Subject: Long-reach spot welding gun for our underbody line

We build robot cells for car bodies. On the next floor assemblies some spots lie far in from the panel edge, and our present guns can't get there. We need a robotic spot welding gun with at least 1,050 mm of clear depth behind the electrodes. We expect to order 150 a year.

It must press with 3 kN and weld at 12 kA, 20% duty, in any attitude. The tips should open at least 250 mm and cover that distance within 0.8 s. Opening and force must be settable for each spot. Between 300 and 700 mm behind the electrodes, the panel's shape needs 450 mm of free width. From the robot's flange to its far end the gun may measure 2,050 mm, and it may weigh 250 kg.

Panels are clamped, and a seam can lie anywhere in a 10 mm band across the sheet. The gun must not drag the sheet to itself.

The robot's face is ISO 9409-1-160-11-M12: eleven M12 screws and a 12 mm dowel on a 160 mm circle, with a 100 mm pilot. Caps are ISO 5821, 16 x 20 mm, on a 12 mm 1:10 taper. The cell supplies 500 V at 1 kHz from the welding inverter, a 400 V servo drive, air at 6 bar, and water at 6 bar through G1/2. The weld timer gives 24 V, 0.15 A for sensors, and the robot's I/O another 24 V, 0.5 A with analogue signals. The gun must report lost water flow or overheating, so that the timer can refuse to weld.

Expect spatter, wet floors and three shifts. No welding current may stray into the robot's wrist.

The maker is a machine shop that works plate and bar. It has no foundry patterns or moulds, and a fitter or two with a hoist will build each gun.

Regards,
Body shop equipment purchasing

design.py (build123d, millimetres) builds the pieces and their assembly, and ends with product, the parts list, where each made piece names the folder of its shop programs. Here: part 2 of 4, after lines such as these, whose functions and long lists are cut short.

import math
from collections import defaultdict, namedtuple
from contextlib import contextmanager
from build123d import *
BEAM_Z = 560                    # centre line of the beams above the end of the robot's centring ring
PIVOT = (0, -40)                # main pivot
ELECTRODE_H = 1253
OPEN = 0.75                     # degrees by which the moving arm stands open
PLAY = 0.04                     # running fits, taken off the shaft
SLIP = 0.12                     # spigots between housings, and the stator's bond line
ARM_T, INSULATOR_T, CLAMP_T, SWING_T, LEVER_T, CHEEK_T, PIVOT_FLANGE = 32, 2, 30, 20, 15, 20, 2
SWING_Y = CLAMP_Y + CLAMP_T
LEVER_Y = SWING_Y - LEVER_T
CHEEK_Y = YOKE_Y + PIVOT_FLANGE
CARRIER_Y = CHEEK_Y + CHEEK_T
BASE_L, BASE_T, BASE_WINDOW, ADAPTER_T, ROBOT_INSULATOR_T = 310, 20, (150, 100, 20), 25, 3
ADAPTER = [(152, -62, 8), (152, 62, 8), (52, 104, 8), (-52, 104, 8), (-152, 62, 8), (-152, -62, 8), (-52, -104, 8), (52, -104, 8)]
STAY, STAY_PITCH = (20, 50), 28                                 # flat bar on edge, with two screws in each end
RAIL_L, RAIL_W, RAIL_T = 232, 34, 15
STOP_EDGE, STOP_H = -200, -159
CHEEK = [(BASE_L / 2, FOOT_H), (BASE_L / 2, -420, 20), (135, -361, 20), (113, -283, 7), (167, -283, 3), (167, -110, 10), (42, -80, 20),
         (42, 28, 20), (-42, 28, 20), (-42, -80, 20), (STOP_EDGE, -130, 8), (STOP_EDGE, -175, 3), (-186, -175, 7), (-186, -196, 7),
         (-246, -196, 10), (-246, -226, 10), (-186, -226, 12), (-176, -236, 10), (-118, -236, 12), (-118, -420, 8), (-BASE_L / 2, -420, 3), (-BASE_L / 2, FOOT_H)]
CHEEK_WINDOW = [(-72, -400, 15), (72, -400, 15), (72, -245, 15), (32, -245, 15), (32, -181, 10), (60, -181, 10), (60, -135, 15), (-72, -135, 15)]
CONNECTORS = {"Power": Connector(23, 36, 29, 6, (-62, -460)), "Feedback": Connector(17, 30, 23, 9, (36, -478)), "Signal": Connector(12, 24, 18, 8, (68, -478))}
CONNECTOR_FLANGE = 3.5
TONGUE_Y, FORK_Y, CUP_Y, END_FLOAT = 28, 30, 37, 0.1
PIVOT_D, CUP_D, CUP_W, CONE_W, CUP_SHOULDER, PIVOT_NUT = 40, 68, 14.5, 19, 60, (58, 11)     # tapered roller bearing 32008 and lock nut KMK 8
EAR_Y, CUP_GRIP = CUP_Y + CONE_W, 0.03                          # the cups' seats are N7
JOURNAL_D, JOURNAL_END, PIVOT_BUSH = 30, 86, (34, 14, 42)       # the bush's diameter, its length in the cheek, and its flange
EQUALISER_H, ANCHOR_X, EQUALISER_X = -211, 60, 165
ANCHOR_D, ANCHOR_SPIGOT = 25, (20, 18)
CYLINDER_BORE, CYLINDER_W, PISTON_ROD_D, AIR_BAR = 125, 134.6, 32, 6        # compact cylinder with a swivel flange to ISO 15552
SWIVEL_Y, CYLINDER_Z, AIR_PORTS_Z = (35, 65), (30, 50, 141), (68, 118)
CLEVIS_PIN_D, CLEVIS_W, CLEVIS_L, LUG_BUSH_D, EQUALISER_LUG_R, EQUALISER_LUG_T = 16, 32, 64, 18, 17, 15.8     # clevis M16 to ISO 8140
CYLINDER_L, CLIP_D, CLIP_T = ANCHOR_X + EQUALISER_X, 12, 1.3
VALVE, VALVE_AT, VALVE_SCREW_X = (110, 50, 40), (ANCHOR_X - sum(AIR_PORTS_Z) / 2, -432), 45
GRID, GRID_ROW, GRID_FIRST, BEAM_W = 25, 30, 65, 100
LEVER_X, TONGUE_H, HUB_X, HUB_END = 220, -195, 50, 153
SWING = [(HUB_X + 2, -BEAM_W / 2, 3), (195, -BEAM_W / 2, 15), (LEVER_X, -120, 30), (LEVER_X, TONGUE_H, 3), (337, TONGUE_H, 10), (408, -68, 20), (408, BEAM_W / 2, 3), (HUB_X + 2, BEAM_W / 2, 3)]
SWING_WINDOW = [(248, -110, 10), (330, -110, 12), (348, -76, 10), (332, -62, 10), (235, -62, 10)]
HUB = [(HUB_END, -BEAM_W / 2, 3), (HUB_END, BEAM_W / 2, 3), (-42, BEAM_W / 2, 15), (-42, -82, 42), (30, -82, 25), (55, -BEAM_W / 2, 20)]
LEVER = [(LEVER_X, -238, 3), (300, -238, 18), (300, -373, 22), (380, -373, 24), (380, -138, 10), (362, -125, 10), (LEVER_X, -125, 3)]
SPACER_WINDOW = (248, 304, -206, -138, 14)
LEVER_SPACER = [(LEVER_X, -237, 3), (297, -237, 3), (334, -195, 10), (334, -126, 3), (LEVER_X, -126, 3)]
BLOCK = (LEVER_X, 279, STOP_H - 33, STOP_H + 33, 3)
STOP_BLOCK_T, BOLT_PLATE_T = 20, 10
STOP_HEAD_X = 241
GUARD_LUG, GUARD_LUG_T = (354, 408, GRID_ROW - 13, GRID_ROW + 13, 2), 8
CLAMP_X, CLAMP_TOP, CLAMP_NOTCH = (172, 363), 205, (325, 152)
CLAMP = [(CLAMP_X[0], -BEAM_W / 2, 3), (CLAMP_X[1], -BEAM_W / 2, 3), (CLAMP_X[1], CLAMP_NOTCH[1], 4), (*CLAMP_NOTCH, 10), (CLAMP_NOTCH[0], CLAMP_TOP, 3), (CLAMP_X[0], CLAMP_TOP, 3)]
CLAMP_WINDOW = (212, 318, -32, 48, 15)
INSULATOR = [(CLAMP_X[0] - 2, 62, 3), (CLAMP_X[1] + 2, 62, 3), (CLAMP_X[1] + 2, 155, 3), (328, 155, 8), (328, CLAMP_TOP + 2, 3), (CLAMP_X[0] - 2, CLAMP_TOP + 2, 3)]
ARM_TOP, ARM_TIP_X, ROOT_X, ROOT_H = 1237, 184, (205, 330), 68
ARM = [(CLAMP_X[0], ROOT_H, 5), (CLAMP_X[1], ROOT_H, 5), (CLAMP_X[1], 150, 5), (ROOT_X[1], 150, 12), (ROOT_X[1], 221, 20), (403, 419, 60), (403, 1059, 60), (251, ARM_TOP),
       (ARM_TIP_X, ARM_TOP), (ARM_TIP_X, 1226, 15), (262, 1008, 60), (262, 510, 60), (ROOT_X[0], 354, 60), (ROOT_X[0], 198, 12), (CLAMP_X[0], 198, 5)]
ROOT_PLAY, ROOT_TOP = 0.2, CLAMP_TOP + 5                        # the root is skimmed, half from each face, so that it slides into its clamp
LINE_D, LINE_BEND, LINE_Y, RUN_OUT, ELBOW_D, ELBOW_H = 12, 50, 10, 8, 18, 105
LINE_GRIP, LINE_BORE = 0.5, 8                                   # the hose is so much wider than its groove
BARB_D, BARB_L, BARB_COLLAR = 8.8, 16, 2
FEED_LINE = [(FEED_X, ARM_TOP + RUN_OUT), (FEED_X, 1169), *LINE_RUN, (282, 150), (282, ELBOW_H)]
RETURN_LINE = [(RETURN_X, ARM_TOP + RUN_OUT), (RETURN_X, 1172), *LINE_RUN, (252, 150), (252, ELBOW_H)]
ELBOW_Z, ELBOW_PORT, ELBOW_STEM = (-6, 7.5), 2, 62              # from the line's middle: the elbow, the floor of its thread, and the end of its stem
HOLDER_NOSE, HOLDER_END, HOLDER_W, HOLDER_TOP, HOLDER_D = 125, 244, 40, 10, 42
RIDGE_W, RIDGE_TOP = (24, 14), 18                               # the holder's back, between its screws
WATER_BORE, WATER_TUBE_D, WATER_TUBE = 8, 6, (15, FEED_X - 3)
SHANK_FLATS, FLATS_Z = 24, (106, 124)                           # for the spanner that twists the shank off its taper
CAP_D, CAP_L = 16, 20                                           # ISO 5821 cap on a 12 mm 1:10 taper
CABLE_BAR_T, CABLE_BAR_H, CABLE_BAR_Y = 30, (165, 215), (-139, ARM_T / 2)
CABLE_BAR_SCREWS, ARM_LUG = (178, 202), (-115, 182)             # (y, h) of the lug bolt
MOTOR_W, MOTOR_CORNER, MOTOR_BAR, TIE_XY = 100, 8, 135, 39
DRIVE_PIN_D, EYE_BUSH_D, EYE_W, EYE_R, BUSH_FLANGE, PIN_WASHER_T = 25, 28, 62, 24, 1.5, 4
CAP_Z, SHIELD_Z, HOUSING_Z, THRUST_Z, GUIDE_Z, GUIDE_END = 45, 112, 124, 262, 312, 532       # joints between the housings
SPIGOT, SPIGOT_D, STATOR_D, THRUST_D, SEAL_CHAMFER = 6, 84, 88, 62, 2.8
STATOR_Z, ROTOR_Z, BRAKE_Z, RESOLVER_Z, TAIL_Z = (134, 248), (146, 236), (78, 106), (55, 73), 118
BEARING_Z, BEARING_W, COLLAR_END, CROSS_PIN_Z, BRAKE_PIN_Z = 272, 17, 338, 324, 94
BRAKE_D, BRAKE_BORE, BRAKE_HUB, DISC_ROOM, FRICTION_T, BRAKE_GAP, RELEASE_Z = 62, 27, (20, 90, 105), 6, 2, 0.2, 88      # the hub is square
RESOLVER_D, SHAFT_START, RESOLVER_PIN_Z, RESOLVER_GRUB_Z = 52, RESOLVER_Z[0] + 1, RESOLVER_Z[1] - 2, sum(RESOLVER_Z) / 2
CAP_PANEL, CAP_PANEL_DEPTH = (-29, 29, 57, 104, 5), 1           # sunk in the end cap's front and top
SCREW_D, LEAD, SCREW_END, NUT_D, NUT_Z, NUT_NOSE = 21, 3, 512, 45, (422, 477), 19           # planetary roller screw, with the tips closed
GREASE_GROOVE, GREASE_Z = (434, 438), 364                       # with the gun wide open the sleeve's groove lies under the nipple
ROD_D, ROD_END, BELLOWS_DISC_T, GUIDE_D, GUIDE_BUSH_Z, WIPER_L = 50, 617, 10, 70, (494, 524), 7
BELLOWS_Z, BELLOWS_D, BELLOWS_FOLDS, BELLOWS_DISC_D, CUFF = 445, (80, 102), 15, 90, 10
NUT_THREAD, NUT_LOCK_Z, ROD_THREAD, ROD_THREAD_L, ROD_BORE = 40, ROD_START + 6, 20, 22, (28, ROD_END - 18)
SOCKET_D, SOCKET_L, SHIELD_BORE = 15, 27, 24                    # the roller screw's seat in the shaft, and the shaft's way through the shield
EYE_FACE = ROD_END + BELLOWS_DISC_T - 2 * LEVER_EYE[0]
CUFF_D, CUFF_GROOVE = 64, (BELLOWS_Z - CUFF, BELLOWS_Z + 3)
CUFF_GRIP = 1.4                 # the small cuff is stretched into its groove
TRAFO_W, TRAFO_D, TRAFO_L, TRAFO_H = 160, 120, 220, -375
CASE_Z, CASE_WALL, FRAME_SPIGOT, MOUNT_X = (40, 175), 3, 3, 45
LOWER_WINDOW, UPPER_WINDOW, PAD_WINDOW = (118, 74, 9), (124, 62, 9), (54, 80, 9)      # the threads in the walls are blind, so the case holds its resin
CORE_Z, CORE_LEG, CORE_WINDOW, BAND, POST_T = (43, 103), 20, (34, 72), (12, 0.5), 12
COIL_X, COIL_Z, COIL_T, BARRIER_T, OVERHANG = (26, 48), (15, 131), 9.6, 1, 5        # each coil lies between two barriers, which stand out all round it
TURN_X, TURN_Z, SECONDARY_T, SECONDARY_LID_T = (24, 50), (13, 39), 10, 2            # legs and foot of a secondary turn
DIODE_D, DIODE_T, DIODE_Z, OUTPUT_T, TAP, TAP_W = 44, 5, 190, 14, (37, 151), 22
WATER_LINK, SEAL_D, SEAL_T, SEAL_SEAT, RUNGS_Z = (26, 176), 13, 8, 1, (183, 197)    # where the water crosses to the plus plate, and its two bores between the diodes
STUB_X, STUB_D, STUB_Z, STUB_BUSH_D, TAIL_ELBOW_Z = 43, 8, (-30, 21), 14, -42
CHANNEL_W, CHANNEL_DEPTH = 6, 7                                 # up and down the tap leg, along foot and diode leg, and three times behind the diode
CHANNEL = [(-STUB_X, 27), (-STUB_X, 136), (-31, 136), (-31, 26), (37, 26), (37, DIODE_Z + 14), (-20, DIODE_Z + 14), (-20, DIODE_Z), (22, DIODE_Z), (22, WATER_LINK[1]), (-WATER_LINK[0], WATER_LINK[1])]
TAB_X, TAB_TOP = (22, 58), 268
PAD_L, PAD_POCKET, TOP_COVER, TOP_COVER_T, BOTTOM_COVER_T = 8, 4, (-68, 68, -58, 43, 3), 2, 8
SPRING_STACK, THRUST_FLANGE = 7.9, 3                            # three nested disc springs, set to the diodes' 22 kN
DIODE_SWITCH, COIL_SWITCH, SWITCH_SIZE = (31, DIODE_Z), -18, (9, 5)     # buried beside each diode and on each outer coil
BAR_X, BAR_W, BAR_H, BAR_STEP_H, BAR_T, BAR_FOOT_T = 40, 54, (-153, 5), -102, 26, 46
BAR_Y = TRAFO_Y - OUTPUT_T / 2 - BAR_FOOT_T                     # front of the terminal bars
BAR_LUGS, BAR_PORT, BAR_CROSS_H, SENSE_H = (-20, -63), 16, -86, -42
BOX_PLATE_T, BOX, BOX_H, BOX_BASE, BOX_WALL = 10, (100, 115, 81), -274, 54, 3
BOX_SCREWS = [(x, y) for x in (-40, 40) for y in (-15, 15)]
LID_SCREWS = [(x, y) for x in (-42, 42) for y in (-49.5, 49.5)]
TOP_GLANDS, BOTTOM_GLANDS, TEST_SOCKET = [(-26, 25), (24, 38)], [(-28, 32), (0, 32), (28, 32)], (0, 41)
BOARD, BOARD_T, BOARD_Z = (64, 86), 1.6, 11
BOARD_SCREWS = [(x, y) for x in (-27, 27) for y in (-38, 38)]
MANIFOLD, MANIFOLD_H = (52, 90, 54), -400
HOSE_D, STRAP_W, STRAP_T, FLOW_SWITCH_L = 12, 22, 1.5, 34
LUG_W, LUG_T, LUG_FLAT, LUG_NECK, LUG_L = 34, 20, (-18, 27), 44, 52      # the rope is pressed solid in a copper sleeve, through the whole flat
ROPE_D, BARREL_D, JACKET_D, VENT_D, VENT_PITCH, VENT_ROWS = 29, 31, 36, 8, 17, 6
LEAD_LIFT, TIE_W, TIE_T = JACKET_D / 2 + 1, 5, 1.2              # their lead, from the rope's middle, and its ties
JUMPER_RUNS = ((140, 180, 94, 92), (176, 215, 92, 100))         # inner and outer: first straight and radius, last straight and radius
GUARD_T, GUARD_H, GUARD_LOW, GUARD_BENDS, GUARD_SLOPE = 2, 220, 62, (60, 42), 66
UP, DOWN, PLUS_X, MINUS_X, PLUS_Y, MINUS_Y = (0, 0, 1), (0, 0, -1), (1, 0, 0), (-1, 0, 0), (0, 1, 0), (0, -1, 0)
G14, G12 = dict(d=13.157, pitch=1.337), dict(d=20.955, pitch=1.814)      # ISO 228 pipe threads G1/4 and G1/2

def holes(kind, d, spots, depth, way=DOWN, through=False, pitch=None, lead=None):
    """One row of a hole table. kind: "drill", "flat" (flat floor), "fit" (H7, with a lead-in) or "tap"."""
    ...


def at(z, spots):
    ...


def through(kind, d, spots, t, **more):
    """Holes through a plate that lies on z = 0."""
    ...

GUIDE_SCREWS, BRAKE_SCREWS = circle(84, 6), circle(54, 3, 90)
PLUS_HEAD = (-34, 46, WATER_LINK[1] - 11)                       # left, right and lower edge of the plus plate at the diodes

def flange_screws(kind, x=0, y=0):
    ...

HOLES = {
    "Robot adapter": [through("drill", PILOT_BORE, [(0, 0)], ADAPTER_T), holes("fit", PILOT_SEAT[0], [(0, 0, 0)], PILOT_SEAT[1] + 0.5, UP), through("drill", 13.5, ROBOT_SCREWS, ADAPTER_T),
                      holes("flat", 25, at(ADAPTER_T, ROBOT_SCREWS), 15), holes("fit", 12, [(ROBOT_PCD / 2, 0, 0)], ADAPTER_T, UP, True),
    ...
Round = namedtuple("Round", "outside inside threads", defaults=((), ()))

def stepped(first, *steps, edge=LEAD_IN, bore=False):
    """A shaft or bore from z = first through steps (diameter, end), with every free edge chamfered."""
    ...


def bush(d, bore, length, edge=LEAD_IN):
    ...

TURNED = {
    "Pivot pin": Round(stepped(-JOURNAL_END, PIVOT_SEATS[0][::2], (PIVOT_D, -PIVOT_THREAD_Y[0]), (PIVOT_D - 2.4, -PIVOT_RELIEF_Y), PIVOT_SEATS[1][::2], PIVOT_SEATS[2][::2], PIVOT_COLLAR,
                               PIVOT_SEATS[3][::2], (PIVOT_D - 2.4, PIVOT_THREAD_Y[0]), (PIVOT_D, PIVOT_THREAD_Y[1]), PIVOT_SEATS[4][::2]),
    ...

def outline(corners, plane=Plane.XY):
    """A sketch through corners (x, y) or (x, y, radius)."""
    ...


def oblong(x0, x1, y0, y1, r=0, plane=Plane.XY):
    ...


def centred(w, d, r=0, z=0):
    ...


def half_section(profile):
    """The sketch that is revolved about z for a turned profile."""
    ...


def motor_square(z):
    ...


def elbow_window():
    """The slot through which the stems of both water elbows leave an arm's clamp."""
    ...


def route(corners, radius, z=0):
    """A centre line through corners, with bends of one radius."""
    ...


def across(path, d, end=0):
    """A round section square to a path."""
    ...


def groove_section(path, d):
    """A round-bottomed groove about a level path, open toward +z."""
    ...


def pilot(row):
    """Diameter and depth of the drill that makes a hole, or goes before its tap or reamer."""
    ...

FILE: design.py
def cut_holes(rows):
    """Cuts the rows of a hole table into the part that is being built."""
    top = (Align.CENTER, Align.CENTER, Align.MAX)
    for row in rows:
        with Locations(*[Plane(spot, z_dir=-Vector(row.way)) for spot in row.spots]):
            Cylinder(row.d / 2, row.depth + (row.through and row.kind != "tap"), align=top, mode=Mode.SUBTRACT)
            if pilot(row)[1] > row.depth:
                Cylinder(pilot(row)[0] / 2, pilot(row)[1], align=top, mode=Mode.SUBTRACT)
            if row.lead:
                Cone(row.d / 2, row.d / 2 + row.lead, row.lead, align=top, mode=Mode.SUBTRACT)


def end_holes(profile):
    """The tapped holes in the ends of a solid pin, as a hole table."""
    return [holes("tap", t.d, [(0, 0, t.start)], abs(t.end - t.start), UP if t.end > t.start else DOWN) for t in profile.threads if not t.male and not profile.inside]


def plate(name, sketch, t, *windows):
    """A flat piece on z = 0: outline, windows and its hole table."""
    with BuildPart() as part:
        extrude(sketch, t, dir=UP)
        for window in windows:
            extrude(window, t, dir=UP, mode=Mode.SUBTRACT)
        cut_holes(HOLES.get(name, []))
    return part.part


def turned(name):
    """A round piece from its profile and its hole table."""
    with BuildPart() as part:
        revolve(half_section(TURNED[name]), Axis.Z)
        cut_holes(end_holes(TURNED[name]) + HOLES.get(name, []))
    return part.part


def revolved(outside, inside=()):
    with BuildPart() as part:
        revolve(half_section(Round(outside, inside)), Axis.Z)
    return part.part


def ring(d, bore, z0, z1, edge=0.3):
    return revolved(stepped(z0, (d, z1), edge=edge), stepped(z0, (bore, z1), edge=0) if bore else ())


# ---------------------------------------------------------------- carrier
def make_robot_adapter():
    """The face for the robot's flange"""
    return plate("Robot adapter", outline(ADAPTER), ADAPTER_T)


def make_centring_ring():
    """Enters the recess of the robot's flange"""
    return turned("Centring ring")


def make_robot_insulator():
    """With the bushes and pins of laminate, it keeps stray welding current out of the robot's wrist"""
    return plate("Robot insulator", centred(BASE_L, 2 * CARRIER_Y, 2), ROBOT_INSULATOR_T, centred(*BASE_WINDOW))


def make_insulating_bush():
    return turned("Insulating bush")


def make_locating_pin():
    return turned("Locating pin")


def make_base_plate():
    return plate("Base plate", centred(BASE_L, 2 * CARRIER_Y, 2), BASE_T, centred(*BASE_WINDOW))


def make_cheek():
    return plate("Cheek", outline(CHEEK), CHEEK_T, outline(CHEEK_WINDOW))


def make_stay():
    """The stays hold the cheeks square when the gun lies on its side, and their milled length alone sets the pivot's end float."""
    return plate("Stay", centred(*STAY), 2 * CHEEK_Y)


def make_guide_pad():
    return turned("Guide pad")


def make_rail():
    return plate("Rail", centred(RAIL_L, RAIL_W, 2), RAIL_T)


# ---------------------------------------------------------------- main pivot
def make_pivot_pin():
    """Shrunk into the tongue: it carries the fork on two preloaded bearings, and turns in the cheeks' bushes"""
    return turned("Pivot pin")


def make_pivot_cup():
    return revolved(stepped(0, (CUP_D, CUP_W)), [(CUP_SHOULDER - 5, 0), (CUP_SHOULDER + 2, CUP_W)])


def make_pivot_cone():
    """The cone with its rollers and its seal."""
    return revolved([(CUP_SHOULDER - 5, 0), (CUP_SHOULDER + 2, CUP_W), (CUP_SHOULDER + 2, CUP_W + 1), (CUP_D - 0.2, CUP_W + 1), (CUP_D - 0.2, CONE_W - 1), (54, CONE_W - 1), (54, CONE_W)],
                    stepped(0, (PIVOT_D, CONE_W), bore=True))


def make_pivot_nut():
    with BuildPart() as part:
        revolve(half_section(bush(PIVOT_NUT[0], PIVOT_D, PIVOT_NUT[1], 1)), Axis.Z)
        with PolarLocations(PIVOT_NUT[0] / 2, 4):               # slots for the hook spanner
            Box(5, 6, 3 * PIVOT_NUT[1], mode=Mode.SUBTRACT)
    return part.part


def make_pivot_bush():
    d, length, flange = PIVOT_BUSH
    return revolved(stepped(-length, (d, 0), (flange, PIVOT_FLANGE), edge=0.3), stepped(-length, (JOURNAL_D, PIVOT_FLANGE), bore=True))


# ---------------------------------------------------------------- equaliser
def make_anchor_pin():
    return turned("Anchor pin")


CYLINDER_PORTS = [holes("tap", spots=[(0, CYLINDER_W / 2, z) for z in AIR_PORTS_Z], depth=10, way=MINUS_Y, **G14)]


def make_equaliser_cylinder():
    """The barrel on its swivel flange"""
    plate_z, start, end = CYLINDER_Z
    with BuildPart() as part:
        extrude(centred(CYLINDER_W, CYLINDER_W, 12, plate_z), end - plate_z)
        ear = [(-ANCHOR_D, -ANCHOR_D, ANCHOR_D - 1), (ANCHOR_D, -ANCHOR_D, ANCHOR_D - 1), (ANCHOR_D, plate_z), (-ANCHOR_D, plate_z)]
        for y in (-SWIVEL_Y[1], SWIVEL_Y[0]):
            extrude(outline(ear, Plane.XZ.offset(-y)), SWIVEL_Y[1] - SWIVEL_Y[0], dir=PLUS_Y)
        cut_holes([holes("fit", ANCHOR_D, [(0, SWIVEL_Y[1], 0)], 2 * SWIVEL_Y[1], MINUS_Y, True), holes("flat", PISTON_ROD_D + 2 * PLAY, [(0, 0, end)], end - start - 30), *CYLINDER_PORTS])
    return part.part


def make_equaliser_rod():
    """The piston rod with its lock nut and clevis"""
    neck = CYLINDER_L - CLEVIS_L
    with BuildPart() as part:
        revolve(half_section(Round(stepped(CYLINDER_Z[1] + 35, (PISTON_ROD_D, neck - 8)))), Axis.Z)
        extrude(hexagon(24, neck - 8), 8)
        extrude(outline([(-CLEVIS_W / 2, neck), (CLEVIS_W / 2, neck), (CLEVIS_W / 2, CYLINDER_L + 19, 10), (-CLEVIS_W / 2, CYLINDER_L + 19, 10)], Plane.XZ), CLEVIS_W / 2, both=True)
        extrude(centred(2 * CLEVIS_W, CLEVIS_W / 2, z=CYLINDER_L - CLEVIS_W), CLEVIS_L, mode=Mode.SUBTRACT)
        cut_holes([holes("fit", CLEVIS_PIN_D, [(0, CLEVIS_W / 2, CYLINDER_L)], CLEVIS_W, MINUS_Y, True)])
    return part.part


def make_clevis_pin():
    """The head lies on z = 0, and the clip's groove begins just past the clevis."""
    d, groove = CLEVIS_PIN_D - PLAY, -CLEVIS_W - 0.3
    return revolved(stepped(groove - 4.5, (d, groove - CLIP_T - 0.05), (CLIP_D, groove), (d, 0), (22, 3), edge=0.3))


def make_clevis_clip():
    with BuildPart() as part:
        extrude(oblong(-CLIP_D, CLIP_D, -CLIP_D, CLIP_D), CLIP_T)
        revolve(half_section(bush(23, CLIP_D, CLIP_T, 0)), Axis.Z, mode=Mode.INTERSECT)
        extrude(oblong(0, CLIP_D, -0.42 * CLIP_D, 0.42 * CLIP_D), CLIP_T, mode=Mode.SUBTRACT)
    return part.part


VALVE_PORTS = [holes("tap", spots=[(ANCHOR_X - z - VALVE_AT[0], -VALVE[1] / 2, VALVE[2] / 2) for z in AIR_PORTS_Z], depth=10, way=PLUS_Y, **G14),
               holes("tap", spots=[(VALVE[0] / 2, 14, VALVE[2] / 2)], depth=10, way=MINUS_X, **G14)]      # to the cylinder; from the robot's air line


def make_equaliser_valve():
    """Its y points down the gun, and so does its M12 plug"""
    with BuildPart() as part:
        extrude(centred(*VALVE[:2], 3), VALVE[2])
        with Locations(Plane((0, VALVE[1] / 2, VALVE[2] / 2), z_dir=PLUS_Y)):
            Cylinder(6, 14, align=(Align.CENTER, Align.CENTER, Align.MIN))
        cut_holes([through("drill", 6.6, [(-VALVE_SCREW_X, 0), (VALVE_SCREW_X, 0)], VALVE[2]), *VALVE_PORTS])
    return part.part


# ---------------------------------------------------------------- yokes
def hub_nose(z):
    """All of a hub that lies inboard of the swing plates, as a sketch at z."""
    return oblong(-BEAM_W, HUB_X, -BEAM_W, BEAM_W, plane=Plane.XY.offset(z))


def make_fixed_hub():
    """The tongue of the main pivot"""
    with BuildPart() as part:
        extrude(outline(HUB), SWING_Y, both=True)
        for side in (-1, 1):                                    # the tongue
            extrude(hub_nose(side * TONGUE_Y), SWING_Y, dir=(0, 0, side), mode=Mode.SUBTRACT)
        cut_holes(HOLES["Fixed hub"])
    return part.part


def make_moving_hub():
    """The fork of the main pivot"""
    with BuildPart() as part:
        extrude(outline(HUB), EAR_Y, both=True)
        for side in (-1, 1):                                    # seats of the swing plates
            extrude(oblong(HUB_X, 2 * HUB_END, -BEAM_W, BEAM_W, plane=Plane.XY.offset(side * SWING_Y)), SWING_T, dir=(0, 0, side), mode=Mode.SUBTRACT)
        extrude(hub_nose(0), FORK_Y, both=True, mode=Mode.SUBTRACT)      # the fork
        cut_holes(HOLES["Moving hub"])
    return part.part


def make_swing_plate():
    return plate("Swing plate", outline(SWING), SWING_T, outline(SWING_WINDOW))


def make_clamp_plate():
    return plate("Clamp plate", outline(CLAMP), CLAMP_T, oblong(*CLAMP_WINDOW), elbow_window())


def make_clamp_spacer():
    return turned("Clamp spacer")


def make_end_spacer():
    return turned("End spacer")


def make_lever_plate():
    return plate("Lever plate", outline(LEVER), LEVER_T)


def lever_spacer(name, *lugs):
    with BuildPart() as part:
        extrude(outline(LEVER_SPACER), LEVER_Y, both=True)
        extrude(oblong(*SPACER_WINDOW), LEVER_Y, both=True, mode=Mode.SUBTRACT)
        for lug in lugs:
            extrude(lug, EQUALISER_LUG_T / 2, both=True)
        cut_holes(HOLES[name])
    return part.part


def make_lever_spacer():
    return lever_spacer("Lever spacer")


def make_equaliser_spacer():
    """The left lever's spacer, with the lug on which the equaliser pulls"""
    r, root = EQUALISER_LUG_R, LEVER_X + 10
    nose, top, foot = EQUALISER_X - r, EQUALISER_H + r, LEVER_SPACER[0][1]
    return lever_spacer("Equaliser spacer", outline([(nose, EQUALISER_H - r, r - 1), (LEVER_X - 10, foot, 20), (root, foot), (root, top + 15), (LEVER_X, top + 15), (LEVER_X, top, 11), (nose, top, r - 1)]))


def make_stop_block():
    """The stop screw's head lies in a T-slot: the equaliser draws the block against the nut on the screw, and the head ends the swing."""
    head = oblong(STOP_HEAD_X, STOP_HEAD_X + 15, STOP_H - 17, STOP_H + 14, 3.5)
    neck = oblong(LEVER_X - 1, STOP_HEAD_X + 1, STOP_H - 8.5, STOP_H + 5.5)      # the block rises by 3 mm in the swing
    return plate("Stop block", oblong(*BLOCK), STOP_BLOCK_T, head, neck)


def make_bolt_plate():
    return plate("Bolt plate", oblong(*BLOCK), BOLT_PLATE_T)


def make_guard_lug():
    return plate("Guard lug", oblong(*GUARD_LUG), GUARD_LUG_T)


# ---------------------------------------------------------------- arms and electrodes
def make_arm():
    """Of age-hardened CuCrZr, like its holder and shank."""
    with BuildPart() as part:
        extrude(outline(ARM), ARM_T)
        for z in (0, ARM_T):
            extrude(oblong(*CLAMP_X, ROOT_H, ROOT_TOP, plane=Plane.XY.offset(z)), ROOT_PLAY / 2, both=True, mode=Mode.SUBTRACT)
        front = route(FEED_LINE, LINE_BEND, ARM_T / 2 + LINE_Y)
        sweep(groove_section(front, LINE_D), front, mode=Mode.SUBTRACT)
        rear = route(RETURN_LINE, LINE_BEND, ARM_T / 2 - LINE_Y)
        sweep(groove_section(rear, LINE_D).rotate(Axis(rear @ 0, rear % 0), 180), rear, mode=Mode.SUBTRACT)
        cut_holes(HOLES["Arm"])
    return part.part


def make_arm_insulator():
    """Keeps the welding current out of the yoke"""
    return plate("Arm insulator", outline(INSULATOR), INSULATOR_T, elbow_window())


def make_bolt_sleeve():
    return turned("Bolt sleeve")


def make_dowel_sleeve():
    """Insulates its bolt and locates the arm in both clamp plates"""
    return turned("Dowel sleeve")


def make_cable_bar():
    return plate("Cable bar", oblong(*CABLE_BAR_Y, *CABLE_BAR_H, 3), CABLE_BAR_T)


def make_electrode_holder():
    profile = TURNED["Electrode holder"]
    with BuildPart() as part:
        revolve(half_section(Round(profile.outside)), Axis.Z)
        half = [(ELECTRODE_H - ARM_TOP, HOLDER_W / 2), (-HOLDER_TOP, HOLDER_W / 2), (-HOLDER_TOP, RIDGE_W[0] / 2, 8.5), (-RIDGE_TOP, RIDGE_W[1] / 2, 4)]
        foot = outline(half + [(x, -y, *r) for x, y, *r in half[::-1]], Plane.XY.offset(ARM_TIP_X))
        extrude(foot, HOLDER_END - ARM_TIP_X, dir=UP)           # the cone's back is a shoulder that bears on the arm's tip
        revolve(half_section(Round(profile.inside)), Axis.Z, mode=Mode.SUBTRACT)      # taper seat and water bore
        cut_holes(HOLES["Electrode holder"])
    return part.part


def make_shank():
    with BuildPart() as part:
        revolve(half_section(TURNED["Shank"]), Axis.Z)
        for side in (-1, 1):
            extrude(oblong(-SHANK_FLATS, SHANK_FLATS, side * SHANK_FLATS / 2, side * SHANK_FLATS, plane=Plane.XY.offset(FLATS_Z[0])), FLATS_Z[1] - FLATS_Z[0], dir=UP, mode=Mode.SUBTRACT)
    return part.part


def make_water_tube():
    return ring(WATER_TUBE_D, WATER_TUBE_D - 1, *WATER_TUBE, 0)


def make_electrode_cap():
    with BuildPart() as part:
        with BuildSketch(Plane.XZ):
            with BuildLine():
                Polyline((3, 0), (0, 0), (0, 8), (5.5, 10), (6, CAP_L), (CAP_D / 2, CAP_L), (CAP_D / 2, 7.4))
                RadiusArc((CAP_D / 2, 7.4), (3, 0), CAP_D / 2)
            make_face()
        revolve(axis=Axis.Z)
    return part.part


def make_cooling_line(corners):
    """A hose pressed into the arm's groove, which also grips it on the barbs at its ends."""
    path = route([(corners[0][0], ARM_TOP - BARB_COLLAR), *corners[1:-1], (corners[-1][0], ELBOW_H + ELBOW_D / 2)], LINE_BEND)
    with BuildPart() as part:
        sweep(across(path, LINE_D + LINE_GRIP) - across(path, LINE_BORE), path)
    return part.part


def barb(start, d=BARB_D):
    """The profile of a stem with two barbs, for a push-on hose."""
    root, half = d - 0.8, BARB_L / 2
    return [(root, start), (root, start + 4), (d, start + 4), (root, start + half + 2), (d, start + half + 2), (root - 0.6, start + BARB_L)]


def make_line_barb():
    """Screwed into the holder by a key in its bore"""
    with BuildPart() as part:
        revolve(half_section(Round([(7, -7), (8, -6.5), (8, 0), (11, 0), (11, BARB_COLLAR), *barb(BARB_COLLAR)])), Axis.Z)
        extrude(hexagon(5, -7), 7 + BARB_COLLAR + BARB_L, mode=Mode.SUBTRACT)
    return part.part


ELBOW_THREAD = holes("tap", 10, [(0, 0, ELBOW_Z[1])], ELBOW_Z[1] - ELBOW_PORT, through=True, pitch=1)


def make_line_elbow():
    """Sunk in the arm, so that the arm slides out of its clamp; the barb points along y"""
    with BuildPart() as part:
        revolve(half_section(Round([(LINE_BORE, 0), *barb(ELBOW_D / 2)])).rotate(Axis.X, -90), Axis.Y)
        revolve(half_section(Round(stepped(ELBOW_Z[0], (ELBOW_D, ELBOW_Z[1])))), Axis.Z)
        cut_holes([ELBOW_THREAD, holes("drill", 6, ELBOW_THREAD.spots, ELBOW_Z[1] + 3), holes("drill", 5.5, [(0, ELBOW_D / 2 + BARB_L, 0)], ELBOW_D / 2 + BARB_L, MINUS_Y)])
    return part.part


def make_line_stem():
    """Screwed into the elbow through the clamp's window."""
    start, neck = ELBOW_PORT + 1, ELBOW_STEM - BARB_L
    with BuildPart() as part:
        revolve(half_section(Round([(9, start), (10, start + 0.5), (10, ELBOW_Z[1]), (LINE_D, ELBOW_Z[1]), (LINE_D, neck), *barb(neck)])), Axis.Z)
        extrude(hexagon(14, neck - 6), 6)
        Cylinder(3, 2 * ELBOW_STEM, mode=Mode.SUBTRACT)
    return part.part


# ---------------------------------------------------------------- actuator
def make_end_cap():
    with BuildPart() as part:
        extrude(motor_square(CAP_Z), SHIELD_Z - CAP_Z)
        extrude(outline([(-EYE_R, -EYE_R, EYE_R - 1), (EYE_R, -EYE_R, EYE_R - 1), (EYE_R, CAP_Z), (-EYE_R, CAP_Z)], Plane.XZ), EYE_W / 2, both=True)
        for face in (Plane.XZ.offset(MOTOR_W / 2), Plane((-MOTOR_W / 2, 0, 0), x_dir=MINUS_Y, z_dir=MINUS_X)):
            extrude(oblong(*CAP_PANEL, plane=face), CAP_PANEL_DEPTH, dir=-face.z_dir, mode=Mode.SUBTRACT)
        cut_holes(HOLES["End cap"])
    return part.part


def housing(name):
    """A turned length of the motor, with its eight flats."""
    with BuildPart() as part:
        revolve(half_section(TURNED[name]), Axis.Z)
        extrude(motor_square(0), GUIDE_END, mode=Mode.INTERSECT)
        cut_holes(HOLES[name])
    return part.part


def make_bearing_shield():
    return housing("Bearing shield")


def make_motor_housing():
    return housing("Motor housing")


def make_thrust_housing():
    return housing("Thrust housing")


def make_guide_tube():
    return turned("Guide tube")


def make_rotor_shaft():
    return turned("Rotor shaft")


def make_push_rod():
    return turned("Push rod")


def make_nut_sleeve():
    """Guides the nut in the tube, so that no side load reaches the rollers, leads the grease to it, and ends the stroke 10 mm past new caps"""
    return turned("Nut sleeve")


def make_bellows_disc():
    return turned("Bellows disc")


def make_rod_eye():
    with BuildPart() as part:
        extrude(outline([(EYE_FACE, -EYE_R, 1), (EYE_R, -EYE_R, EYE_R - 1), (EYE_R, EYE_R, EYE_R - 1), (EYE_FACE, EYE_R, 1)]), EYE_W / 2, both=True)
        cut_holes(HOLES["Rod eye"])
    return part.part


def make_buffer():
    """Rubber end stop of the retracted nut"""
    return ring(46, SCREW_D + 2, 0, 8, 0)


def make_drive_pin():
    return turned("Drive pin")


def make_pin_washer():
    return turned("Pin washer")


def make_stator():
    """Frameless stator: the lamination stack between its two end windings"""
    return revolved(stepped(STATOR_Z[0], (82, ROTOR_Z[0]), (STATOR_D - SLIP, STATOR_Z[1])), stepped(STATOR_Z[0], (54, ROTOR_Z[0]), (50, ROTOR_Z[1]), (54, STATOR_Z[1]), edge=0))


def make_brake():
    """Magnet body with springs and armature; the stud on its side lifts the armature"""
    end = BRAKE_Z[1] - FRICTION_T
    with BuildPart() as part:
        with Locations(Plane((0, BRAKE_D / 2 - 1, RELEASE_Z), z_dir=PLUS_Y)):
            Cylinder(3, (SPIGOT_D - BRAKE_D) / 2 + 0.5, align=(Align.CENTER, Align.CENTER, Align.MIN))
        revolve(half_section(Round(stepped(BRAKE_Z[0], (BRAKE_D, end)), stepped(BRAKE_Z[0], (BRAKE_BORE, end - DISC_ROOM), (46, end), edge=0))), Axis.Z)
        cut_holes([holes("drill", 4.5, at(end, BRAKE_SCREWS), end - BRAKE_Z[0], through=True)])
    return part.part


def make_friction_plate():
    """The brake's steel counter face"""
    with BuildPart() as part:
        revolve(half_section(bush(BRAKE_D, BRAKE_BORE, FRICTION_T, 0)), Axis.Z)
        cut_holes([through("drill", 4.5, BRAKE_SCREWS, FRICTION_T)])
    return part.part


def make_brake_hub():
    flats, start, end = BRAKE_HUB
    with BuildPart() as part:
        extrude(centred(flats, flats, 4, start), end - start)
        cut_holes([holes("drill", 15, [(0, 0, end)], end - start, through=True), holes("drill", 4, [(flats / 2, 0, BRAKE_PIN_Z)], flats, MINUS_X, True)])
    return part.part


def make_brake_disc():
    """Slides on the square hub, so that both its linings grip"""
    end = BRAKE_Z[1] - FRICTION_T
    with BuildPart() as part:
        revolve(half_section(Round(stepped(end - DISC_ROOM + BRAKE_GAP, (45, end - BRAKE_GAP)))), Axis.Z)
        extrude(centred(BRAKE_HUB[0] + 0.1, BRAKE_HUB[0] + 0.1, 4), end, mode=Mode.SUBTRACT)
    return part.part


def make_resolver_rotor():
    """Clocked by a pin in the slot of its face"""
    with BuildPart() as part:
        revolve(half_section(Round(stepped(RESOLVER_Z[0], (30, RESOLVER_Z[1]), edge=0.3), stepped(RESOLVER_Z[0], (12, RESOLVER_Z[1]), edge=0))), Axis.Z)
        extrude(centred(18, 3.05, z=RESOLVER_PIN_Z - 2), 4, mode=Mode.SUBTRACT)
    return part.part

def make_roller_screw():
    with BuildPart() as part:
        revolve(half_section(Round(stepped(COLLAR_END - SOCKET_L + 1, (SOCKET_D, COLLAR_END), (SCREW_D, SCREW_END)))), Axis.Z)
        cut_holes([holes("drill", 6, [(10, 0, CROSS_PIN_Z)], 20, MINUS_X)])
    return part.part


def make_roller_nut():
    """Grease enters by the groove and the hole in its side"""
    with BuildPart() as part:
        revolve(half_section(Round(stepped(NUT_Z[0], (NUT_D, GREASE_GROOVE[0]), (NUT_D - 2, GREASE_GROOVE[1]), (NUT_D, NUT_Z[1]), (NUT_THREAD, NUT_Z[1] + NUT_NOSE)),
                                   stepped(NUT_Z[0], (SCREW_D + 0.1, NUT_Z[1] + NUT_NOSE), edge=0))), Axis.Z)
        cut_holes([holes("drill", 3, [(0, NUT_D / 2, sum(GREASE_GROOVE) / 2)], NUT_D / 2, MINUS_Y)])
    return part.part


def make_grease_nipple():
    with BuildPart() as part:
        revolve(half_section(Round([(5, -5.5), (6, -5), (6, 4), (4.8, 5.5), (4.8, 7), (6.5, 8.5), (4.5, 10.5)], [(2, -5.5), (2, 10.5)])), Axis.Z)
        extrude(hexagon(7), 3)
        Cylinder(1, 12, mode=Mode.SUBTRACT)
    return part.part


def make_eye_bush():
    return revolved(stepped(-20, (EYE_BUSH_D, 0), (35, BUSH_FLANGE), edge=0.3), stepped(-20, (DRIVE_PIN_D, BUSH_FLANGE), edge=0))


def make_bellows(end):
    pitch, wall = (end - BELLOWS_Z) / BELLOWS_FOLDS, 8      # on the diameter: 1.8 across a fold's flank
    folds = [(BELLOWS_D[k % 2], BELLOWS_Z + pitch * k / 2) for k in range(1, 2 * BELLOWS_FOLDS)]
    section = lambda small, less, large: [(small, BELLOWS_Z - CUFF), (small, BELLOWS_Z), *((d - less, z) for d, z in folds), (large, end), (large, end + CUFF)]
    return revolved(section(GUIDE_D + 2, 0, BELLOWS_DISC_D + 3), section(CUFF_D - CUFF_GRIP, wall, BELLOWS_DISC_D))


def connector_flange(kind):
    with BuildSketch() as sketch:
        RectangleRounded(CONNECTORS[kind].flange, CONNECTORS[kind].flange, 3)
        with Locations(*flange_screws(kind)):
            Circle(1.7, mode=Mode.SUBTRACT)
    return sketch.sketch


def make_motor_socket(kind):
    """Angle socket on a square flange: the spigot points to -z, the mouth to +x."""
    d = CONNECTORS[kind].d
    with BuildPart() as part:
        extrude(connector_flange(kind), CONNECTOR_FLANGE)
        revolve(half_section(Round(stepped(-8, (d - 5, 0), (d + 2, 32.5 + d / 2), edge=1))), Axis.Z)
        with Locations(Plane((0, 0, 30), z_dir=PLUS_X)):
            Cylinder(d / 2, 30, align=(Align.CENTER, Align.CENTER, Align.MIN))
    return part.part


def make_motor_plug(kind):
    d = CONNECTORS[kind].d
    return revolved(stepped(-12, (d + 4, 8), (d + 1, 34), (d - 5, 44), edge=1), [(d, -12), (d, 0), (0, 0)])


def make_base_connector(kind):
    """Angle coupling on a square flange: the mouth points to +z, the cable comes in from +x."""
    size, bottom = CONNECTORS[kind], (Align.CENTER, Align.CENTER, Align.MIN)
    with BuildPart() as part:
        extrude(connector_flange(kind), CONNECTOR_FLANGE)
        revolve(half_section(Round(stepped(0, (size.d + 5, 34), (size.d, 52)), [(0, 38), (size.d - 3, 38), (size.d - 3, 52)])), Axis.Z)
        with Locations(Plane((0, 0, 18), z_dir=PLUS_X)):
            Cylinder(size.d / 4 + 2.5, 26, align=bottom)
        with Locations((0, 0, 38)), PolarLocations(size.d / 4, size.poles):
            Cylinder(size.d / 30, 10, align=bottom)
    return part.part


# ---------------------------------------------------------------- transformer
def frame(name, z0, z1, spigot_z, *windows):
    with BuildPart() as part:
        extrude(centred(TRAFO_W, TRAFO_D, CASE_WALL, z0), z1 - z0)
        extrude(centred(TRAFO_W - 2 * CASE_WALL - 0.4, TRAFO_D - 2 * CASE_WALL - 0.4, 2, spigot_z), FRAME_SPIGOT)
        for window in windows:
            extrude(centred(*window), TRAFO_L, mode=Mode.SUBTRACT)
        cut_holes(HOLES[name])
    return part.part


def make_lower_frame():
    return frame("Lower frame", 0, CASE_Z[0], CASE_Z[0], LOWER_WINDOW)


def make_upper_frame():
    return frame("Upper frame", CASE_Z[1], TRAFO_L, CASE_Z[1] - FRAME_SPIGOT, UPPER_WINDOW, PAD_WINDOW)


def make_case():
    return plate("Case", centred(TRAFO_W, TRAFO_D, CASE_WALL), CASE_Z[1] - CASE_Z[0], centred(TRAFO_W - 2 * CASE_WALL, TRAFO_D - 2 * CASE_WALL))


def make_bottom_cover():
    return plate("Bottom cover", centred(TRAFO_W - 2, TRAFO_D - 2, 4), BOTTOM_COVER_T, centred(24, 72, 6))


def make_top_cover():
    """Lies between the frame and the feet of the terminal bars."""
    slots = [oblong(*sorted((s * (TAB_X[0] - 1.5), s * (TAB_X[1] + 1.5))), -OUTPUT_T / 2 - 2, OUTPUT_T / 2 + 2, 3.2) for s in (-1, 1)]
    return plate("Top cover", oblong(*TOP_COVER), TOP_COVER_T, *slots)


def coil_edges(grow, outer_radius, inner_radius):
    """The outline of a primary coil and its window, each moved outward from the copper."""
    build = COIL_X[1] - COIL_X[0]
    return (oblong(-COIL_X[1] - grow, COIL_X[1] + grow, COIL_Z[0] - grow, COIL_Z[1] + grow, outer_radius),
            oblong(grow - COIL_X[0], COIL_X[0] - grow, COIL_Z[0] + build + grow, COIL_Z[1] - build - grow, inner_radius))


def make_barrier():
    """Insulation on each face of a primary coil: the way round its edge to the secondary is 9 mm long, in resin."""
    edge, window = coil_edges(OVERHANG, 6, 3)
    return plate("Barrier", edge, BARRIER_T, window)


def make_primary_coil(t=COIL_T):
    edge, window = coil_edges(0, 24, 8)
    with BuildPart() as part:
        extrude(edge, t)
        extrude(window, t, mode=Mode.SUBTRACT)
    return part.part


def core_outline(width, grow, z):
    """The outside of so many cores side by side."""
    return centred(width * (CORE_WINDOW[0] + 2 * CORE_LEG) + 2 * grow, CORE_WINDOW[1] + 2 * (CORE_LEG + grow), CORE_LEG + 1 + grow, z)


def make_cut_core():
    """One C of a wound core: the cut faces lie in y = 0"""
    with BuildPart() as part:
        extrude(core_outline(1, 0, CORE_Z[0]), CORE_Z[1] - CORE_Z[0])
        extrude(centred(*CORE_WINDOW, 1), CORE_Z[1], mode=Mode.SUBTRACT)
        split(bisect_by=Plane.XZ, keep=Keep.TOP)
    return part.part


def make_core_band():
    """Draws the cut faces of both cores together"""
    z = (sum(CORE_Z) - BAND[0]) / 2
    with BuildPart() as part:
        extrude(core_outline(2, BAND[1], z), BAND[0])
        extrude(core_outline(2, 0, z), BAND[0], mode=Mode.SUBTRACT)
    return part.part


def make_core_post():
    """Holds a core down against the upper frame"""
    return plate("Core post", oblong(-30, 30, CORE_Z[1], CASE_Z[1] - FRAME_SPIGOT, 2), POST_T)


def turn_outline():
    """The tap leg, the foot, and the diode leg with its head."""
    (inner, outer), r = TURN_X, DIODE_D / 2 + 2
    left, tap_top = -WATER_LINK[0] - 9, TAP[1] + TAP_W / 2
    return outline([(-outer, TURN_Z[0], 2), (outer, TURN_Z[0], 10), (outer, DIODE_Z + r, 10), (left, DIODE_Z + r, 15), (left, DIODE_Z - r, 5), (inner, DIODE_Z - r, 8),
                    (inner, TURN_Z[1], 5), (-inner, TURN_Z[1], 5), (-inner, tap_top - 3, 5), (-outer, tap_top - 3, 5)])


def channel_path():
    return route(CHANNEL, CHANNEL_W - 1, SECONDARY_T - CHANNEL_DEPTH)


def make_secondary_turn():
    """One turn of the centre-tapped secondary, whose head is the water-cooled seat of a diode"""
    path = channel_path()
    with BuildPart() as part:
        extrude(turn_outline(), SECONDARY_T, dir=UP)
        sweep(oblong(-CHANNEL_W / 2, CHANNEL_W / 2, 0, SECONDARY_T, plane=Plane(path @ 0, x_dir=Vector(UP).cross(path % 0), z_dir=path % 0)), path, mode=Mode.SUBTRACT)
        cut_holes([holes("flat", CHANNEL_W, at(SECONDARY_T, [CHANNEL[0], CHANNEL[-1]]), CHANNEL_DEPTH), *HOLES["Secondary turn"]])
    return part.part


def make_secondary_lid():
    """Brazed over the turn's channel"""
    return plate("Secondary lid", turn_outline(), SECONDARY_LID_T)


def make_water_stub():
    return ring(STUB_D, STUB_D - 2, *STUB_Z, 0)


def make_stub_bush():
    """Seals the bottom cover round a stub, and keeps it off the secondary"""
    return turned("Stub bush")


def make_water_seal():
    """Leads the water past a diode, squeezed by 1 mm in the diodes' clamp"""
    return ring(SEAL_D, CHANNEL_W, 0, SEAL_T, 0)


def make_hose_tail():
    """An elbow whose nut swages an olive on a stub: the stub comes from +z, and the barb points along y"""
    seat = STUB_Z[0] - TAIL_ELBOW_Z
    with BuildPart() as part:
        revolve(half_section(Round([(LINE_BORE, 0), (HOSE_D, 0), (HOSE_D, 9), *barb(9)])).rotate(Axis.X, -90), Axis.Y)
        revolve(half_section(Round(stepped(-7, (13, seat + 8)))), Axis.Z)
        extrude(hexagon(14, seat - 2), 10)
        cut_holes([holes("flat", STUB_D, [(0, 0, seat + 8)], 8), holes("drill", 6, [(0, 0, seat)], seat + 3), holes("drill", 5.8, [(0, 9 + BARB_L, 0)], 9 + BARB_L, MINUS_Y)])
    return part.part


def make_minus_plate():
    """Joins the centre taps and rises to the left terminal bar"""
    low, high, riser = TAP[1] - TAP_W / 2, TAP[1] + TAP_W / 2, PLUS_HEAD[0] - 3
    return plate("Minus plate", outline([(-TAB_X[1], low, 5), (TURN_X[1], low, 5), (TURN_X[1], high, 5), (riser, high, 6), (riser, DIODE_Z + 16, 6),
                                         (-TAB_X[0], DIODE_Z + 23, 6), (-TAB_X[0], TAB_TOP, 3), (-TAB_X[1], TAB_TOP, 3)]), OUTPUT_T)


def make_plus_plate():
    """Lies between the two diodes, which its bores cool, and rises to the right terminal bar"""
    (left, right, low), shoulder, top = PLUS_HEAD, DIODE_Z + 14, DIODE_Z + DIODE_D / 2
    return plate("Plus plate", outline([(left, low, 3), (right, low, 5), (right, shoulder, 6), (TAB_X[1], top + 4, 10), (TAB_X[1], TAB_TOP, 3), (TAB_X[0], TAB_TOP, 3), (TAB_X[0], top, 6),
                                        (-10, top, 10), (-20, shoulder, 6), (left, shoulder, 6)]), OUTPUT_T)


def make_diode():
    """A disc cell with a centring hole in its cathode face"""
    return revolved(stepped(0, (DIODE_D, DIODE_T), edge=0.3), [(3.1, 0), (3.1, 1.8), (0, 1.8)])


def make_tap_spacer():
    return turned("Tap spacer")


def make_pad_insulator():
    """Keeps the secondary off the diodes' clamp"""
    return ring(DIODE_D + 4, 0, 0, BARRIER_T, 0)


def make_pressure_pad():
    return turned("Pressure pad")


def make_thrust_piece():
    return turned("Thrust piece")


def make_disc_springs():
    return ring(40, 20.4, 0, SPRING_STACK)


def make_tie_rod():
    return ring(6, 0, -200, 0, 0.6)


def make_thermostat():
    return ring(SWITCH_SIZE[0], 0, 0, SWITCH_SIZE[1])


def make_current_coil():
    return plate("Current coil", centred(TAB_X[1] - TAB_X[0] + 7, OUTPUT_T + 7, 3), 7, centred(TAB_X[1] - TAB_X[0] + 0.2, OUTPUT_T + 0.2))


def make_potting(contents):
    """Epoxy, cast under vacuum: it fills all that the contents leave free in frames and case"""
    spigot = CASE_Z[0] + FRAME_SPIGOT, CASE_Z[1] - FRAME_SPIGOT
    with BuildPart() as part:
        extrude(centred(*LOWER_WINDOW), spigot[0])
        extrude(centred(TRAFO_W - 2 * CASE_WALL, TRAFO_D - 2 * CASE_WALL, z=spigot[0]), spigot[1] - spigot[0])
        for window in (UPPER_WINDOW, PAD_WINDOW):
            extrude(centred(*window, spigot[1]), TRAFO_L - spigot[1])
        add([TRAFO.inverse() * piece for piece in contents], mode=Mode.SUBTRACT)
    return part.solids().sort_by(SortBy.VOLUME)[-1]


def make_primary_socket():
    """Three poles in a shroud that opens toward +z."""
    with BuildPart() as part:
        extrude(centred(26, 98, 5), 4)
        extrude(centred(23, 71, 6, -BOTTOM_COVER_T), BOTTOM_COVER_T + 24)
        extrude(centred(19, 67, 5, 6), 18, mode=Mode.SUBTRACT)
        with Locations((0, 0, 6)), GridLocations(1, 22, 1, 3):
            Cylinder(3, 15, align=(Align.CENTER, Align.CENTER, Align.MIN))
        cut_holes([holes("drill", 4.5, [(0, -44, 4), (0, 44, 4)], 4)])
    return part.part


def make_terminal_bar():
    with BuildPart() as part:
        extrude(oblong(-BAR_W / 2, BAR_W / 2, *BAR_H, 2), -BAR_FOOT_T)
        extrude(oblong(-BAR_W, BAR_W, BAR_STEP_H, BAR_W, plane=Plane.XY.offset(-BAR_T)), -BAR_FOOT_T, mode=Mode.SUBTRACT)
        cut_holes(HOLES["Terminal bar"])
    return part.part


def make_cable_clip():
    """P-clip on z = 0, screwed at the origin; the cable runs along y at x = 9."""
    with BuildPart() as part:
        extrude(oblong(-5, 9, -5, 5), 1.5)
        with Locations(Plane((9, 0, 5), z_dir=PLUS_Y)):
            Cylinder(5, 10)
            Cylinder(3.7, 10, mode=Mode.SUBTRACT)
        cut_holes([holes("drill", 4.3, [(0, 0, 1.5)], 1.5)])
    return part.part


# ---------------------------------------------------------------- water and signals
def make_manifold():
    return plate("Manifold", oblong(0, MANIFOLD[0], -MANIFOLD[1] / 2, MANIFOLD[1] / 2, 1), MANIFOLD[2])


def hexagon(flats, z=0):
    with BuildSketch(Plane.XY.offset(z)) as sketch:
        RegularPolygon(flats / 2, 6, major_radius=False)
    return sketch.sketch


def make_nipple(thread, length, flats, stem, bore):
    with BuildPart() as part:
        revolve(half_section(Round([(thread - 1, -length), (thread, 0.5 - length), (thread, 1), (stem + 4, 1), (stem + 4, 10), *barb(10, stem)])), Axis.Z)
        extrude(hexagon(flats), 6)
        Cylinder(bore / 2, 60, mode=Mode.SUBTRACT)
    return part.part


def make_hose_elbow():
    """G1/4 swivel elbow: the barbs point to +x."""
    with BuildPart() as part:
        revolve(half_section(Round([(14, 0), (14, 14), *barb(14)])).rotate(Axis.Y, 90).moved(Pos(0, 0, 17)), Axis((0, 0, 17), PLUS_X))
        revolve(half_section(Round(stepped(-8, (G14["d"], 1), (15, 25), edge=1))), Axis.Z)
        extrude(hexagon(17), 6)
        cut_holes([holes("drill", 7, [(0, 0, -8)], 28.5, UP), holes("drill", 6, [(14 + BARB_L, 0, 17)], 14 + BARB_L, MINUS_X)])
    return part.part


FLOW_SWITCH_PORT = holes("tap", spots=[(0, 0, FLOW_SWITCH_L)], depth=9, through=True, **G14)


def make_flow_switch():
    """Screwed in between the manifold and one branch's fitting. The water enters at its socket and leaves by its stud."""
    with BuildPart() as part:
        revolve(half_section(Round(stepped(-8, (G14["d"], 1), (20, FLOW_SWITCH_L)))), Axis.Z)
        extrude(hexagon(19), 6)
        cut_holes([FLOW_SWITCH_PORT, holes("drill", 7, FLOW_SWITCH_PORT.spots, FLOW_SWITCH_L + 8, through=True)])
    return part.part


def make_hose_strap(width, rows):
    """Wound round one or two rows of hoses."""
    with BuildPart() as part:
        extrude(centred(width + 2 * STRAP_T, rows * HOSE_D + 2 * STRAP_T, HOSE_D / 2 + STRAP_T - 0.1), STRAP_W / 2, both=True)
        extrude(centred(width, rows * HOSE_D, HOSE_D / 2 - 0.1), STRAP_W / 2, both=True, mode=Mode.SUBTRACT)
    return part.part


def make_box_plate():
    return plate("Box plate", oblong(0, TRAFO_L - 2, -TRAFO_D / 2, TRAFO_D / 2, 3), BOX_PLATE_T)


def make_box_base():
    """The box's x points up the gun, and its z away from the transformer."""
    bottom = (Align.CENTER, Align.CENTER, Align.MIN)
    with BuildPart() as part:
        extrude(centred(*BOX[:2], 4), BOX_BASE)
        extrude(centred(BOX[0] - 2 * BOX_WALL, BOX[1] - 2 * BOX_WALL, 2, BOX_WALL), BOX_BASE, mode=Mode.SUBTRACT)
        with Locations(*LID_SCREWS):
            Cylinder(6, BOX_BASE, align=bottom)
        with Locations(*BOARD_SCREWS):
            Cylinder(3.5, BOARD_Z, align=bottom)
        cut_holes(BOX_HOLES)
    return part.part


BOX_HOLES = [holes("tap", 4, at(BOX_BASE, LID_SCREWS), 12), holes("tap", 3, at(BOARD_Z, BOARD_SCREWS), 7.5), holes("drill", 4.5, at(BOX_WALL, BOX_SCREWS), BOX_WALL),
             *(holes("tap", 16, [(s * BOX[0] / 2, y, z) for y, z in spots], BOX_WALL, (-s, 0, 0), True, 1.5) for s, spots in ((1, TOP_GLANDS), (-1, BOTTOM_GLANDS))),
             holes("tap", 8, [(BOX[0] / 2, *TEST_SOCKET)], BOX_WALL, MINUS_X, True, 0.5)]


def make_box_lid():
    with BuildPart() as part:
        extrude(centred(*BOX[:2], 4, BOX_BASE), BOX[2] - BOX_BASE)
        fillet(part.edges().group_by(Axis.Z)[-1], 2.5)
        chamfer(part.edges().group_by(Axis.Z)[0], 0.6)
        extrude(centred(BOX[0] - 2 * BOX_WALL, BOX[1] - 2 * BOX_WALL, 2, BOX_BASE), BOX[2] - BOX_BASE - BOX_WALL, mode=Mode.SUBTRACT)
        with Locations(*at(BOX_BASE, LID_SCREWS)):
            Cylinder(6, BOX[2] - BOX_BASE - 1, align=(Align.CENTER, Align.CENTER, Align.MIN))
        cut_holes([holes("drill", 4.5, at(BOX[2], LID_SCREWS), BOX[2] - BOX_BASE), holes("flat", 8, at(BOX[2], LID_SCREWS), 7)])
    return part.part


def make_sensor_board():
    """The bare board inside the junction box"""
    with BuildPart() as part:
        extrude(centred(*BOARD), BOARD_T)
        cut_holes([through("drill", 3.2, BOARD_SCREWS, BOARD_T)])
    return part.part


def make_gland():
    with BuildPart() as part:
        revolve(half_section(Round([(16, -8), (16, 1), (15.2, 1), (15.2, 5.5), (18, 5.5), (18, 19), (20, 20), (15.2, 25)])), Axis.Z)
        extrude(hexagon(19), 3.5)
        extrude(hexagon(19, 7), 12)
        Cylinder(4, 60, mode=Mode.SUBTRACT)
    return part.part


def make_test_socket():
    """Brings the current coil out to a weld checker."""
    with BuildPart() as part:
        revolve(half_section(Round(stepped(-7, (8, 1), (10, 14), (8, 22)))), Axis.Z)
        extrude(hexagon(12), 4)
    return part.part


def make_socket_cap():
    with BuildPart() as part:
        revolve(half_section(Round([(13, 15), (13, 27)], [(8, 15), (8, 22), (0, 22)])), Axis.Z)
        fillet(part.edges().group_by(Axis.Z)[-1], 3)
    return part.part


def make_gland_nut():
    with BuildPart() as part:
        extrude(hexagon(19), 3)
        Cylinder(8, 8, mode=Mode.SUBTRACT)
    return part.part


# ---------------------------------------------------------------- frames of the three main bodies
GUN = Pos(0, 0, BEAM_Z)
LEFT = GUN * Rot(0, 0, 180)
RIGHT = GUN * Pos(0, 0, PIVOT[1]) * Rot(0, OPEN, 0) * Pos(0, 0, -PIVOT[1])
Side = namedtuple("Side", "name body frame out front")        # out: the sign of the gun's x; front: the sign of its own y toward the transformer
SIDES = (Side("left", "fixed yoke", LEFT, -1, 1), Side("right", "moving yoke", RIGHT, 1, -1))


def point(place, *xyz):
    return (place * Pos(*xyz)).position


def heading(place, way=UP):
    return point(place, *way) - place.position


# ---------------------------------------------------------------- jumpers
def make_lug():
    """The pressed end of a jumper: bolt hole at the origin, contact face on z = 0, rope toward +x."""
    with BuildPart() as part:
        extrude(oblong(*LUG_FLAT, -LUG_W / 2, LUG_W / 2), LUG_T)
        with BuildSketch(Plane.YZ.offset(LUG_FLAT[1])), Locations((0, LUG_T / 2)):
            Rectangle(LUG_W, LUG_T)
        with BuildSketch(Plane.YZ.offset(LUG_NECK)), Locations((0, LUG_T / 2)):
            Circle(BARREL_D / 2 + 0.5)                          # the jacket is stretched over it
        loft()
        extrude(part.faces().sort_by(Axis.X)[-1], LUG_L - LUG_NECK)
        cut_holes([through("drill", 13, [(0, 0)], LUG_T)])
    return part.part


def jumper_ends(side, row):
    """The plane in which a jumper hangs, with its origin on the terminal bolt; the arm's lug bolt; and the way the jumper arrives there."""
    start = point(GUN, side.out * BAR_X, BAR_Y - LUG_T / 2, BAR_LUGS[row])
    end = point(side.frame, ROOT_X[1] + (-LUG_T / 2, CABLE_BAR_T + LUG_T / 2)[row], -side.front * ARM_LUG[0], ARM_LUG[1])
    plane = Plane(start, x_dir=(side.out, 0, 0), z_dir=Vector(side.out, 0, 0).cross(end - start))
    return plane, end, plane.z_dir.cross(heading(side.frame, PLUS_X)).normalized()


def jumper_path(side, row, trim):
    plane, end, way = jumper_ends(side, row)
    first, first_radius, last, last_radius = JUMPER_RUNS[row]
    with BuildLine() as line:
        FilletPolyline((trim, 0), (first, 0), *(tuple(plane.to_local_coords(end - way * d))[:2] for d in (last, trim)), radius=(first_radius, last_radius))
    return line.wire()


def make_lead_tie():
    """Binds the lead of the thermal switches to a jumper, which runs along z; the lead lies toward +x."""
    with BuildPart() as part:
        with BuildSketch():
            Circle(JACKET_D / 2 + TIE_T)
            with Locations((LEAD_LIFT, 0)):
                Circle(2.2)
            Circle(JACKET_D / 2, mode=Mode.SUBTRACT)
            with Locations((LEAD_LIFT, 0)):
                Circle(1.1, mode=Mode.SUBTRACT)
        extrude(amount=TIE_W / 2, both=True)
    return part.part


def make_jumper_jacket(side, row):
    path = jumper_path(side, row, LUG_NECK + 1)
    vents = []
    for k in range(2, int(2 * path.length / VENT_PITCH) - 1):   # staggered rings of vents
        share = k * VENT_PITCH / 2 / path.length
        axis = Axis(path @ share, path % share)
        vents += [Plane(axis.position, z_dir=Vector(UP).rotate(Axis((0, 0, 0), axis.direction), 20 + 360 * turn / VENT_ROWS)) for turn in range(k % 2, VENT_ROWS, 2)]
    with BuildPart() as part:
        sweep(across(path, JACKET_D) - across(path, BARREL_D), path)
        with Locations(*[vent.offset(JACKET_D / 2) for vent in vents]):
            Cylinder(VENT_D / 2, 10, mode=Mode.SUBTRACT)
    return part.part


# ---------------------------------------------------------------- spatter guard
Fold = namedtuple("Fold", "line angle radius edges length")    # line: the start of a bend in the flat, its x across the bend; angle: + is up
Flap = namedtuple("Flap", "folds hem")                         # hem: its last two corners in the flat


def fold(line, angle, radius, edges):
    return Fold(line, angle, radius, sorted(edges), math.radians(abs(angle)) * (radius + GUARD_T / 2))


def fold_axis(place, bend):
    """The frame on whose y axis a bend turns."""
    return place * bend.line * Pos(0, 0, GUARD_T + bend.radius if bend.angle > 0 else -bend.radius)


def folded(place, bend):
    """Where the flat lies beyond a bend."""
    return fold_axis(place, bend) * Rot(0, -bend.angle, 0) * Pos(-bend.length, 0, 0) * fold_axis(Location(), bend).inverse()


def fold_corners(bend, x=0):
    return [point(bend.line, x, y) for y in bend.edges]
